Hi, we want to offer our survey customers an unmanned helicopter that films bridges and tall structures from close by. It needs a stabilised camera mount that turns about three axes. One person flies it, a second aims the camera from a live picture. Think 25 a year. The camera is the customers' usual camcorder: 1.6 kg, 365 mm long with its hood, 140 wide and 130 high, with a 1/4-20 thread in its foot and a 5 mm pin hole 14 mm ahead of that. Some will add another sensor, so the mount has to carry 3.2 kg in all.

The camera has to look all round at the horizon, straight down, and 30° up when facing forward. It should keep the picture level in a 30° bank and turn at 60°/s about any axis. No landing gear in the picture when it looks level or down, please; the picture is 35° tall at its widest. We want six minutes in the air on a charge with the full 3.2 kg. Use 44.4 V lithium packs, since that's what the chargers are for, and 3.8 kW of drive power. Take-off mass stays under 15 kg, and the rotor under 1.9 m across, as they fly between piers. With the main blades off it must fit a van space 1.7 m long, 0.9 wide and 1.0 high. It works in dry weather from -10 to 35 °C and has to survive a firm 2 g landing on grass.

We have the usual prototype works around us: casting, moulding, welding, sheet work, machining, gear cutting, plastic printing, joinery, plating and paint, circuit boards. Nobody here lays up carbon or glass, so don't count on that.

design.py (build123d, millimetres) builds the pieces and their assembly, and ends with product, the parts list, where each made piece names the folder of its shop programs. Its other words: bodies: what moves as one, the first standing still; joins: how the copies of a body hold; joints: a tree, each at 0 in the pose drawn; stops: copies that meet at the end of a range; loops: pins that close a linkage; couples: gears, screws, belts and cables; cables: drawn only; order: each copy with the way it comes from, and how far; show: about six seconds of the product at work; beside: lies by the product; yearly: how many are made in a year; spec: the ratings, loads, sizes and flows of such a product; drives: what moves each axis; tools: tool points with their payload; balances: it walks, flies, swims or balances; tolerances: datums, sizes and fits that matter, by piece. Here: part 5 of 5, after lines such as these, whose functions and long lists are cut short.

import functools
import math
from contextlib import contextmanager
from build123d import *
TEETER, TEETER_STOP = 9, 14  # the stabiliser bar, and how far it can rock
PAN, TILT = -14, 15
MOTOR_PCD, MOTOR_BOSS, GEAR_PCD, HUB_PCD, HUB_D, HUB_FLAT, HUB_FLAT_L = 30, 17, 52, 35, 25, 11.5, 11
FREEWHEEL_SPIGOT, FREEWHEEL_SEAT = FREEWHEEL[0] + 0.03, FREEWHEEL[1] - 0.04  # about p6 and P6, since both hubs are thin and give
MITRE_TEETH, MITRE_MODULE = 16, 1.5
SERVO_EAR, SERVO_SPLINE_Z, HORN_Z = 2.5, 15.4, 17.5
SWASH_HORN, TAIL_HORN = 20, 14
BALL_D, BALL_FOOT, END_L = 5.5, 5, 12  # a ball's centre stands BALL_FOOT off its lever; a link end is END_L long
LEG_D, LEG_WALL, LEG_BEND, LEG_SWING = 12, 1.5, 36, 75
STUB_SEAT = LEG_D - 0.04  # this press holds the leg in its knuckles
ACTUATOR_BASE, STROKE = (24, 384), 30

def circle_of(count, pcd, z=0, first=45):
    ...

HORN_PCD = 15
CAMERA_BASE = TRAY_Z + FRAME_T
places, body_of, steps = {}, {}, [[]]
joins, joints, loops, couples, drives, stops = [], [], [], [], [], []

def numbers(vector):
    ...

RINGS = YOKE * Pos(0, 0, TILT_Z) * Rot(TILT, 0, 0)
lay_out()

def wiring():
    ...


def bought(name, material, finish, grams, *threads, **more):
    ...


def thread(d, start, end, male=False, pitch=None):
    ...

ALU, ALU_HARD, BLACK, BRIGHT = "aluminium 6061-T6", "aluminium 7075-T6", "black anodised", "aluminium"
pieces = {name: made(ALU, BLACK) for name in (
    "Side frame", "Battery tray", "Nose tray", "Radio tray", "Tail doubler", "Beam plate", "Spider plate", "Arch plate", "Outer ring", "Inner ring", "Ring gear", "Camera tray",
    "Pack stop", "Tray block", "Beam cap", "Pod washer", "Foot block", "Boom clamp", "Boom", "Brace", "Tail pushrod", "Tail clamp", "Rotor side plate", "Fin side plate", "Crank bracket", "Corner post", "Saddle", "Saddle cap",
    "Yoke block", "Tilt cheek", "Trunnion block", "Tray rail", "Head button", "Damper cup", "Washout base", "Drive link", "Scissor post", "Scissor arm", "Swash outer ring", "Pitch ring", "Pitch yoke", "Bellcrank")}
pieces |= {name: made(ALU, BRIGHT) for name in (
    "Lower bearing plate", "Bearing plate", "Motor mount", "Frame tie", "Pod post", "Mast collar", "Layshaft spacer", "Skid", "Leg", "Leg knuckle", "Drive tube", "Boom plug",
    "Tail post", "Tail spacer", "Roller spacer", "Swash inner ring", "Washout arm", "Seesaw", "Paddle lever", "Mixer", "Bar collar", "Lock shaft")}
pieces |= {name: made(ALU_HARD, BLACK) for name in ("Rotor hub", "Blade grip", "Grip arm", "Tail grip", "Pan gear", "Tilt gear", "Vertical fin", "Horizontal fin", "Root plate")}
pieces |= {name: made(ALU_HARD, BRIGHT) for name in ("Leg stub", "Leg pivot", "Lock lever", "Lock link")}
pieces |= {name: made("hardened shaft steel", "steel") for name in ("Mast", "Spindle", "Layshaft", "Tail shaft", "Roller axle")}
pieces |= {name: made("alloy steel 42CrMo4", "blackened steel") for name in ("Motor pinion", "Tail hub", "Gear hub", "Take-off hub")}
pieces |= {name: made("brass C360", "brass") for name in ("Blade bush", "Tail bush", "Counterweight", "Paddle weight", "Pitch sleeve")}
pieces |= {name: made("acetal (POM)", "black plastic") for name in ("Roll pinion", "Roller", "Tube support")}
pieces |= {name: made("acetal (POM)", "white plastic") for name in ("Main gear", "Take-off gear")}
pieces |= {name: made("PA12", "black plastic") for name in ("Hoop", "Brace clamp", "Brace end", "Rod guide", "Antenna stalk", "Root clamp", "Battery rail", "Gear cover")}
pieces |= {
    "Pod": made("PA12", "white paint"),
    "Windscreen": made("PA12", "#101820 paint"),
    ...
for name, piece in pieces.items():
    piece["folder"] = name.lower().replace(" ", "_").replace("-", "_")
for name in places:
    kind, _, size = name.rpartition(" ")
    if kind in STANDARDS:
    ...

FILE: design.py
for kind, name, grams in (("Swash servo", "digital servo, standard size, metal gears, 7.4 V 3.9 A, 3 N m, 0.12 s", 70), ("Tail servo", "digital tail servo, standard size, 7.4 V 2 A, 0.8 N m, 0.06 s", 58),
                          ("Camera servo", "multi-turn digital servo, standard size, metal gears, 7.4 V 2.6 A, 2 N m, 0.16 s", 60)):
    pieces[f"{kind} case"] = bought(name, "pa6, glass-filled", "black plastic", grams - 2)
    pieces[f"{kind} output"] = bought(name, "brass", "brass", 2, thread(3, (0, 0, SERVO_SPLINE_Z), (0, 0, SERVO_SPLINE_Z - 7)))
for bore, name, grams in ((10, "thrust ball bearing F10-18M, 10 x 18 x 5.5", 2.5), (5, "thrust ball bearing F5-10M, 5 x 10 x 4", 0.6)):
    pieces[f"Thrust {bore} housing washer"] = pieces[f"Thrust {bore} shaft washer"] = bought(name, "steel", "steel", grams)
for bore in (6, 8):
    pieces[f"Mitre gear {bore}"] = bought(f"mitre gear module {MITRE_MODULE}, {MITRE_TEETH} teeth, bore {bore}, with pin hole, acetal", "pom", "white plastic", 5)
MOTOR, LINK, SPHERICAL = "brushless outrunner motor 4530, 400 KV, 44.4 V 3800 W, shaft 6 with a flat", "ball link M2 with 5.5 mm ball", "plastic spherical bearing KGLM-12, 12 E10 x 22 x 10"
TRANSMITTER = "video transmitter 7.4 V 3 W with aerial"
CLUTCH, ENCODER = "sprag freewheel with ball bearing CSK17, 17 x 40 x 12, 30 N m", "absolute magnetic ring encoder 5 V with pulse output, ring 25 x 33 x 3"
ACTUATOR, CAMERA = "linear actuator 7.4 V 1 A, 30 mm stroke, 300 N, self-locking to 500 N, with potentiometer and limit switches", "HD camcorder with lens hood and its own battery"
pieces |= {
    "Motor stator": bought(MOTOR, "copper on silicon steel", "grey anodised", 290, *(thread(4, p, (*p[:2], 5)) for p in circle_of(4, MOTOR_PCD))),
    "Motor bell": bought(MOTOR, "aluminium and steel", "#a01820 anodised", 210),
    "Freewheel": bought(CLUTCH, "steel", "steel", 52),
    "Freewheel inner ring": bought(CLUTCH, "steel", "steel", 18),
    "Circlip 17": bought("external circlip DIN 471 17 x 1", "spring steel", "blackened steel", 0.8, flexible=True),
    "Circlip 30": bought("external circlip DIN 471 30 x 1.5", "spring steel", "blackened steel", 3.2, flexible=True),
    "Keeper washer": bought("large washer ISO 7093 M3, 3.2 x 9 x 0.8", "steel", "steel", 0.35),
    "Blade bolt": bought("shoulder screw 6 x 25, M5", "steel", "blackened steel", 9, thread(5, (0, 0, 0), (0, 0, -9.5), True)),
    "Tail bolt": bought("shoulder screw 4 x 20, M3", "steel", "blackened steel", 3.1, thread(3, (0, 0, 0), (0, 0, -7), True)),
    "Thumb screw M3x12": bought("knurled thumb screw DIN 464 M3 x 12 with nylon patch", "steel", "steel", 3.8, thread(3, (0, 0, 0), (0, 0, -12), True)),
    "Lock bush": bought("flanged plain bush 8 x 10 x 3, flange 15, plastic", "filled pa6 with solid lubricant", "dark grey plastic", 0.3),
    "Flight plug": bought("keyed anti-spark plug pair QS8, two poles, 60 V 150 A", "pa6", "black plastic", 30),
    "Encoder ring": bought(ENCODER, "ferrite", "dark grey plastic", 4),
    "Encoder reader": bought(ENCODER, "pa6", "black plastic", 2),
    "Spring pin": bought("coiled spring pin 2 x 16", "spring steel", "steel", 0.24),
    "Grommet": bought("push-in rubber grommet for a 12 mm hole, 12 x 8, 2 mm panel", "rubber", "black rubber", 0.8),
    "Flight fuse": bought("bolt-down fuse 58 V 125 A in a covered holder", "pa6", "black plastic", 30),
    "Mast shim": bought("shim ring 12 x 15.5 x 1", "steel", "steel", 0.6),
    "Spindle shim": bought("shim ring 10 x 15.5 x 0.5", "steel", "steel", 0.4),
    "Grip shim 10": bought("shim ring 10 x 13 x 0.5", "steel", "steel", 0.2),
    "Grip shim 5": bought("shim ring 5 x 6.6 x 0.5", "steel", "steel", 0.06),
    "Bar shim": bought("shim ring 4 x 5.6 x 0.5", "steel", "steel", 0.05),
    "Damper": bought("O-ring 9.5 x 3.5, NBR 80", "rubber NBR", "black rubber", 0.5),
    "Support O-ring": bought("O-ring 18 x 2.5, NBR 70", "rubber NBR", "black rubber", 0.4),
    "Skid sleeve": bought("rubber sleeve 9.7 x 16 x 21, EPDM 50", "rubber EPDM", "black rubber", 3),
    "Rubber bush": bought("flanged rubber bush 5 x 8 x 1.5, flange 12", "rubber", "black rubber", 0.25),
    "Lever bush": bought("flanged plain bush 4 x 5.5 x 4, flange 9.5, plastic", "filled pa6 with solid lubricant", "dark grey plastic", 0.12),
    "Pivot bush": bought("flanged plain bush 8 x 10 x 7.5, flange 15, plastic", "filled pa6 with solid lubricant", "dark grey plastic", 0.5),
    "Washout bush": bought("wrapped plain bush 12 x 14 x 12, PTFE lined", "bronze", "bronze", 3.5),
    "Shoulder screw": bought("shoulder screw 4 x 5, M3", "steel", "blackened steel", 1.5, thread(3, (0, 0, 0), (0, 0, -4.5), True)),
    "Tapping screw": {"bought": "TAPPING 2.9x9.5"},
    "Pan nut": {"bought": "ISO4035 M14x1"},
    "Link end": bought(LINK, "pa6", "black plastic", 0.3, thread(2, (END_L, 0, 0), (5.5, 0, 0))),
    "Link ball": bought(LINK, "stainless steel", "steel", 0.6),
    "Tilt plug": bought("keyed plug pair MR30, three poles, 15 A", "pa6", "yellow plastic", 3),
    "Swash ball": bought(SPHERICAL, "filled pa6 with solid lubricant", "#d8c878 plastic", 1),
    "Swash race": bought(SPHERICAL, "pa6, glass-filled", "black plastic", 1.3),
    "Servo arm": bought("aluminium servo arm, 25-tooth spline", "aluminium", "#2040a0 anodised", 2.5, *(thread(2, (x, 0, HORN_Z), (x, 0, HORN_Z - 4)) for x in (SWASH_HORN, TAIL_HORN))),
    "Servo disc": bought("aluminium servo disc, 25-tooth spline", "aluminium", BRIGHT, 4, *(thread(3, p, (*p[:2], HORN_Z - 4)) for p in circle_of(4, HORN_PCD, HORN_Z))),
    "Servo pinion": bought("servo pinion module 1, 16 teeth, 25-tooth spline", "brass", "brass", 13),
    "Actuator body": bought(ACTUATOR, "pa6, glass-filled", "black plastic", 75),
    "Actuator rod": bought(ACTUATOR, "aluminium", BRIGHT, 20),
    "Flight pack": bought("lithium polymer stick pack 12S 44.4 V 6000 mAh 45 C, with balance leads and thermistor", "lithium polymer", "#28467a plastic", 1760),
    "Radio pack": bought("lithium polymer pack 2S 7.4 V 1800 mAh 20 C, with protection and thermistor", "lithium polymer", "grey plastic", 100),
    "Carrier pack": bought("lithium polymer pack 2S 7.4 V 1800 mAh 20 C, with protection and thermistor", "lithium polymer", "#4f7a68 plastic", 100),
    "Strap": bought("hook-and-loop battery strap 20 x 250", "fabric", "black fabric", 4, flexible=True),
    "Speed controller": bought("brushless speed controller 63 V 120 A, 200 A peak, with governor", "aluminium", "dark grey paint", 190),
    "Flight controller": bought("flight controller 7.4 V 2 W with gyro, position hold, 16 A servo supply and 2.4 GHz receiver", "abs", "black plastic", 45),
    "Arming socket": bought("panel arming socket with loop plug, 60 V 150 A", "pa6", "yellow plastic", 25),
    "Radio switch": bought("panel switch 20 A for the radio supply", "pa6", "black plastic", 12),
    "Antenna dome": bought("GPS antenna 5 V with compass, in a 40 mm dome", "abs", "#c8a000 plastic", 22),
    "Carrier receiver": bought("2.4 GHz receiver 5 V with aerial", "abs", "black plastic", 16),
    "Video transmitter": bought(TRANSMITTER, "aluminium", "black plastic", 30),
    "Aerial elbow": bought(TRANSMITTER, "brass", "brass", 4),
    "Video aerial": bought(TRANSMITTER, "abs", "black plastic", 6),
    "Video filter": bought("supply filter 7.4 V 1 A for video, cased", "abs", "black plastic", 18),
    "Inertial sensor": bought("inertial sensor 5 V, cased", "abs", "black plastic", 10),
    "Camcorder": bought(CAMERA, "abs", "#16181c plastic", 1480, thread(6.35, (0, 0, CAMERA_BASE), (0, 0, CAMERA_BASE + 7), pitch=1.27)),
    "Lens hood": bought(CAMERA, "abs", "#20242a plastic", 80),
    "Lens glass": bought(CAMERA, "glass", "#102030 glass", 15),
    "Camera screw": bought("camera screw 1/4-20 UNC with hexagon socket", "stainless steel", "steel", 8, thread(6.35, (0, 0, 0), (0, 0, -7.5), True, 1.27)),
    "Pilot camera": bought("pilot video camera 7.4 V 1 W", "aluminium", "dark grey paint", 45),
    "Spirit level": bought("camera spirit level", "acrylic", "#50f028 plastic", 12),
}

product = {
    "name": "Unmanned survey helicopter with gimbal camera",
    "yearly": 25,
    "pieces": pieces,
    "bodies": {body: [name for name in body_of if body_of[name] == body] for body in dict.fromkeys(body_of.values())},
    "joins": joins,
    "joints": joints,
    "loops": loops,
    "couples": couples,
    "drives": drives,
    "stops": stops,
    "tools": [{"on": "Camera tray-1", "at": numbers(RINGS.position), "payload_kg": 1.6}],  # beside the camcorder: 3.2 kg in all
    "balances": True,
    "beside": ["Foam rest-1"],
    "tolerances": {name: {"features": [{"at": at, "size": size}]} for name, at, size in (  # the press fits that drive the rotor and hold the legs
        ("Gear hub", [FREEWHEEL_SEAT / 2, 0, 6], "H6"), ("Take-off hub", [FREEWHEEL_SPIGOT / 2, 0, -8], "h6"),
        ("Leg knuckle", [13, STUB_SEAT / 2, 0], "H6"), ("Leg stub", [0, LEG_D / 2, 6], "h6"))},
    "order": steps[0],
    # Flight rail, 44.4 V 120 A: the 12S pack, its plug, a 125 A fuse, the arming plug (which is the stop), the speed controller with its
    #   current limit and low-voltage cut-off, and three phases to the motor. Silicone leads for 200 C: 10 mm2 to the controller, 6 mm2 for the short phases.
    # Radio rail, 7.4 V 16 A: radio pack, a two-core lead to the switch, and plus and minus on to the flight controller, all 1.5 mm2 with thin walls. From it a three-core lead goes to each swash servo (3.9 A), the tail servo (2 A),
    #   the speed controller's throttle input and the GPS antenna (5 V).
    # Carrier rail, 7.4 V 12 A: carrier pack, whose plug is its switch, and the fuse on the carrier board. Its sockets feed the pan servo (2.6 A), each leg's actuator (1 A) and,
    #   through the pan shaft, the tilt and roll servos (2.6 A) and, over its filter, the video transmitter (0.6 A), which has a lead to each camera and feeds the pilot camera.
    # Logic rail, 5 V 0.1 A, from the board's regulator: its controller, the receiver, the pan encoder and the inertial sensor. The camcorder has its own battery.
    #   Its plugs are JST PH and those of the 7.4 V rail JST XH, so that neither goes into the other's socket.
    # Each servo and actuator has its driver and position sensor inside; there are no brakes or fans.
    "cables": wiring(),
    "show": [{"move": {"rotor": 360 * (i + 1), **move}, "seconds": 1.5, "steady": True} for i, move in enumerate((
        {"right servo": -32, "left servo": -32, "rear servo": -32, "seesaw": -TEETER, "tilt": -TILT},
        {"right servo": 32, "left servo": 32, "rear servo": 32, "seesaw": -TEETER, "tail servo": 18, "right ram": -STROKE, "left ram": -STROKE},
        {"pan": 170, "roll": 25, "tilt": 90 - TILT, "right servo": 24, "left servo": 10, "rear servo": 20, "tail servo": -10},
        {"pan": 60, "roll": 0, "tilt": -TILT, "right ram": 0, "left ram": 0, "right servo": 0, "left servo": 0, "rear servo": 0, "tail servo": 0}))],
    "spec": {"grams": 11860,
             "volts": 44.4, "watts": 3800},
}
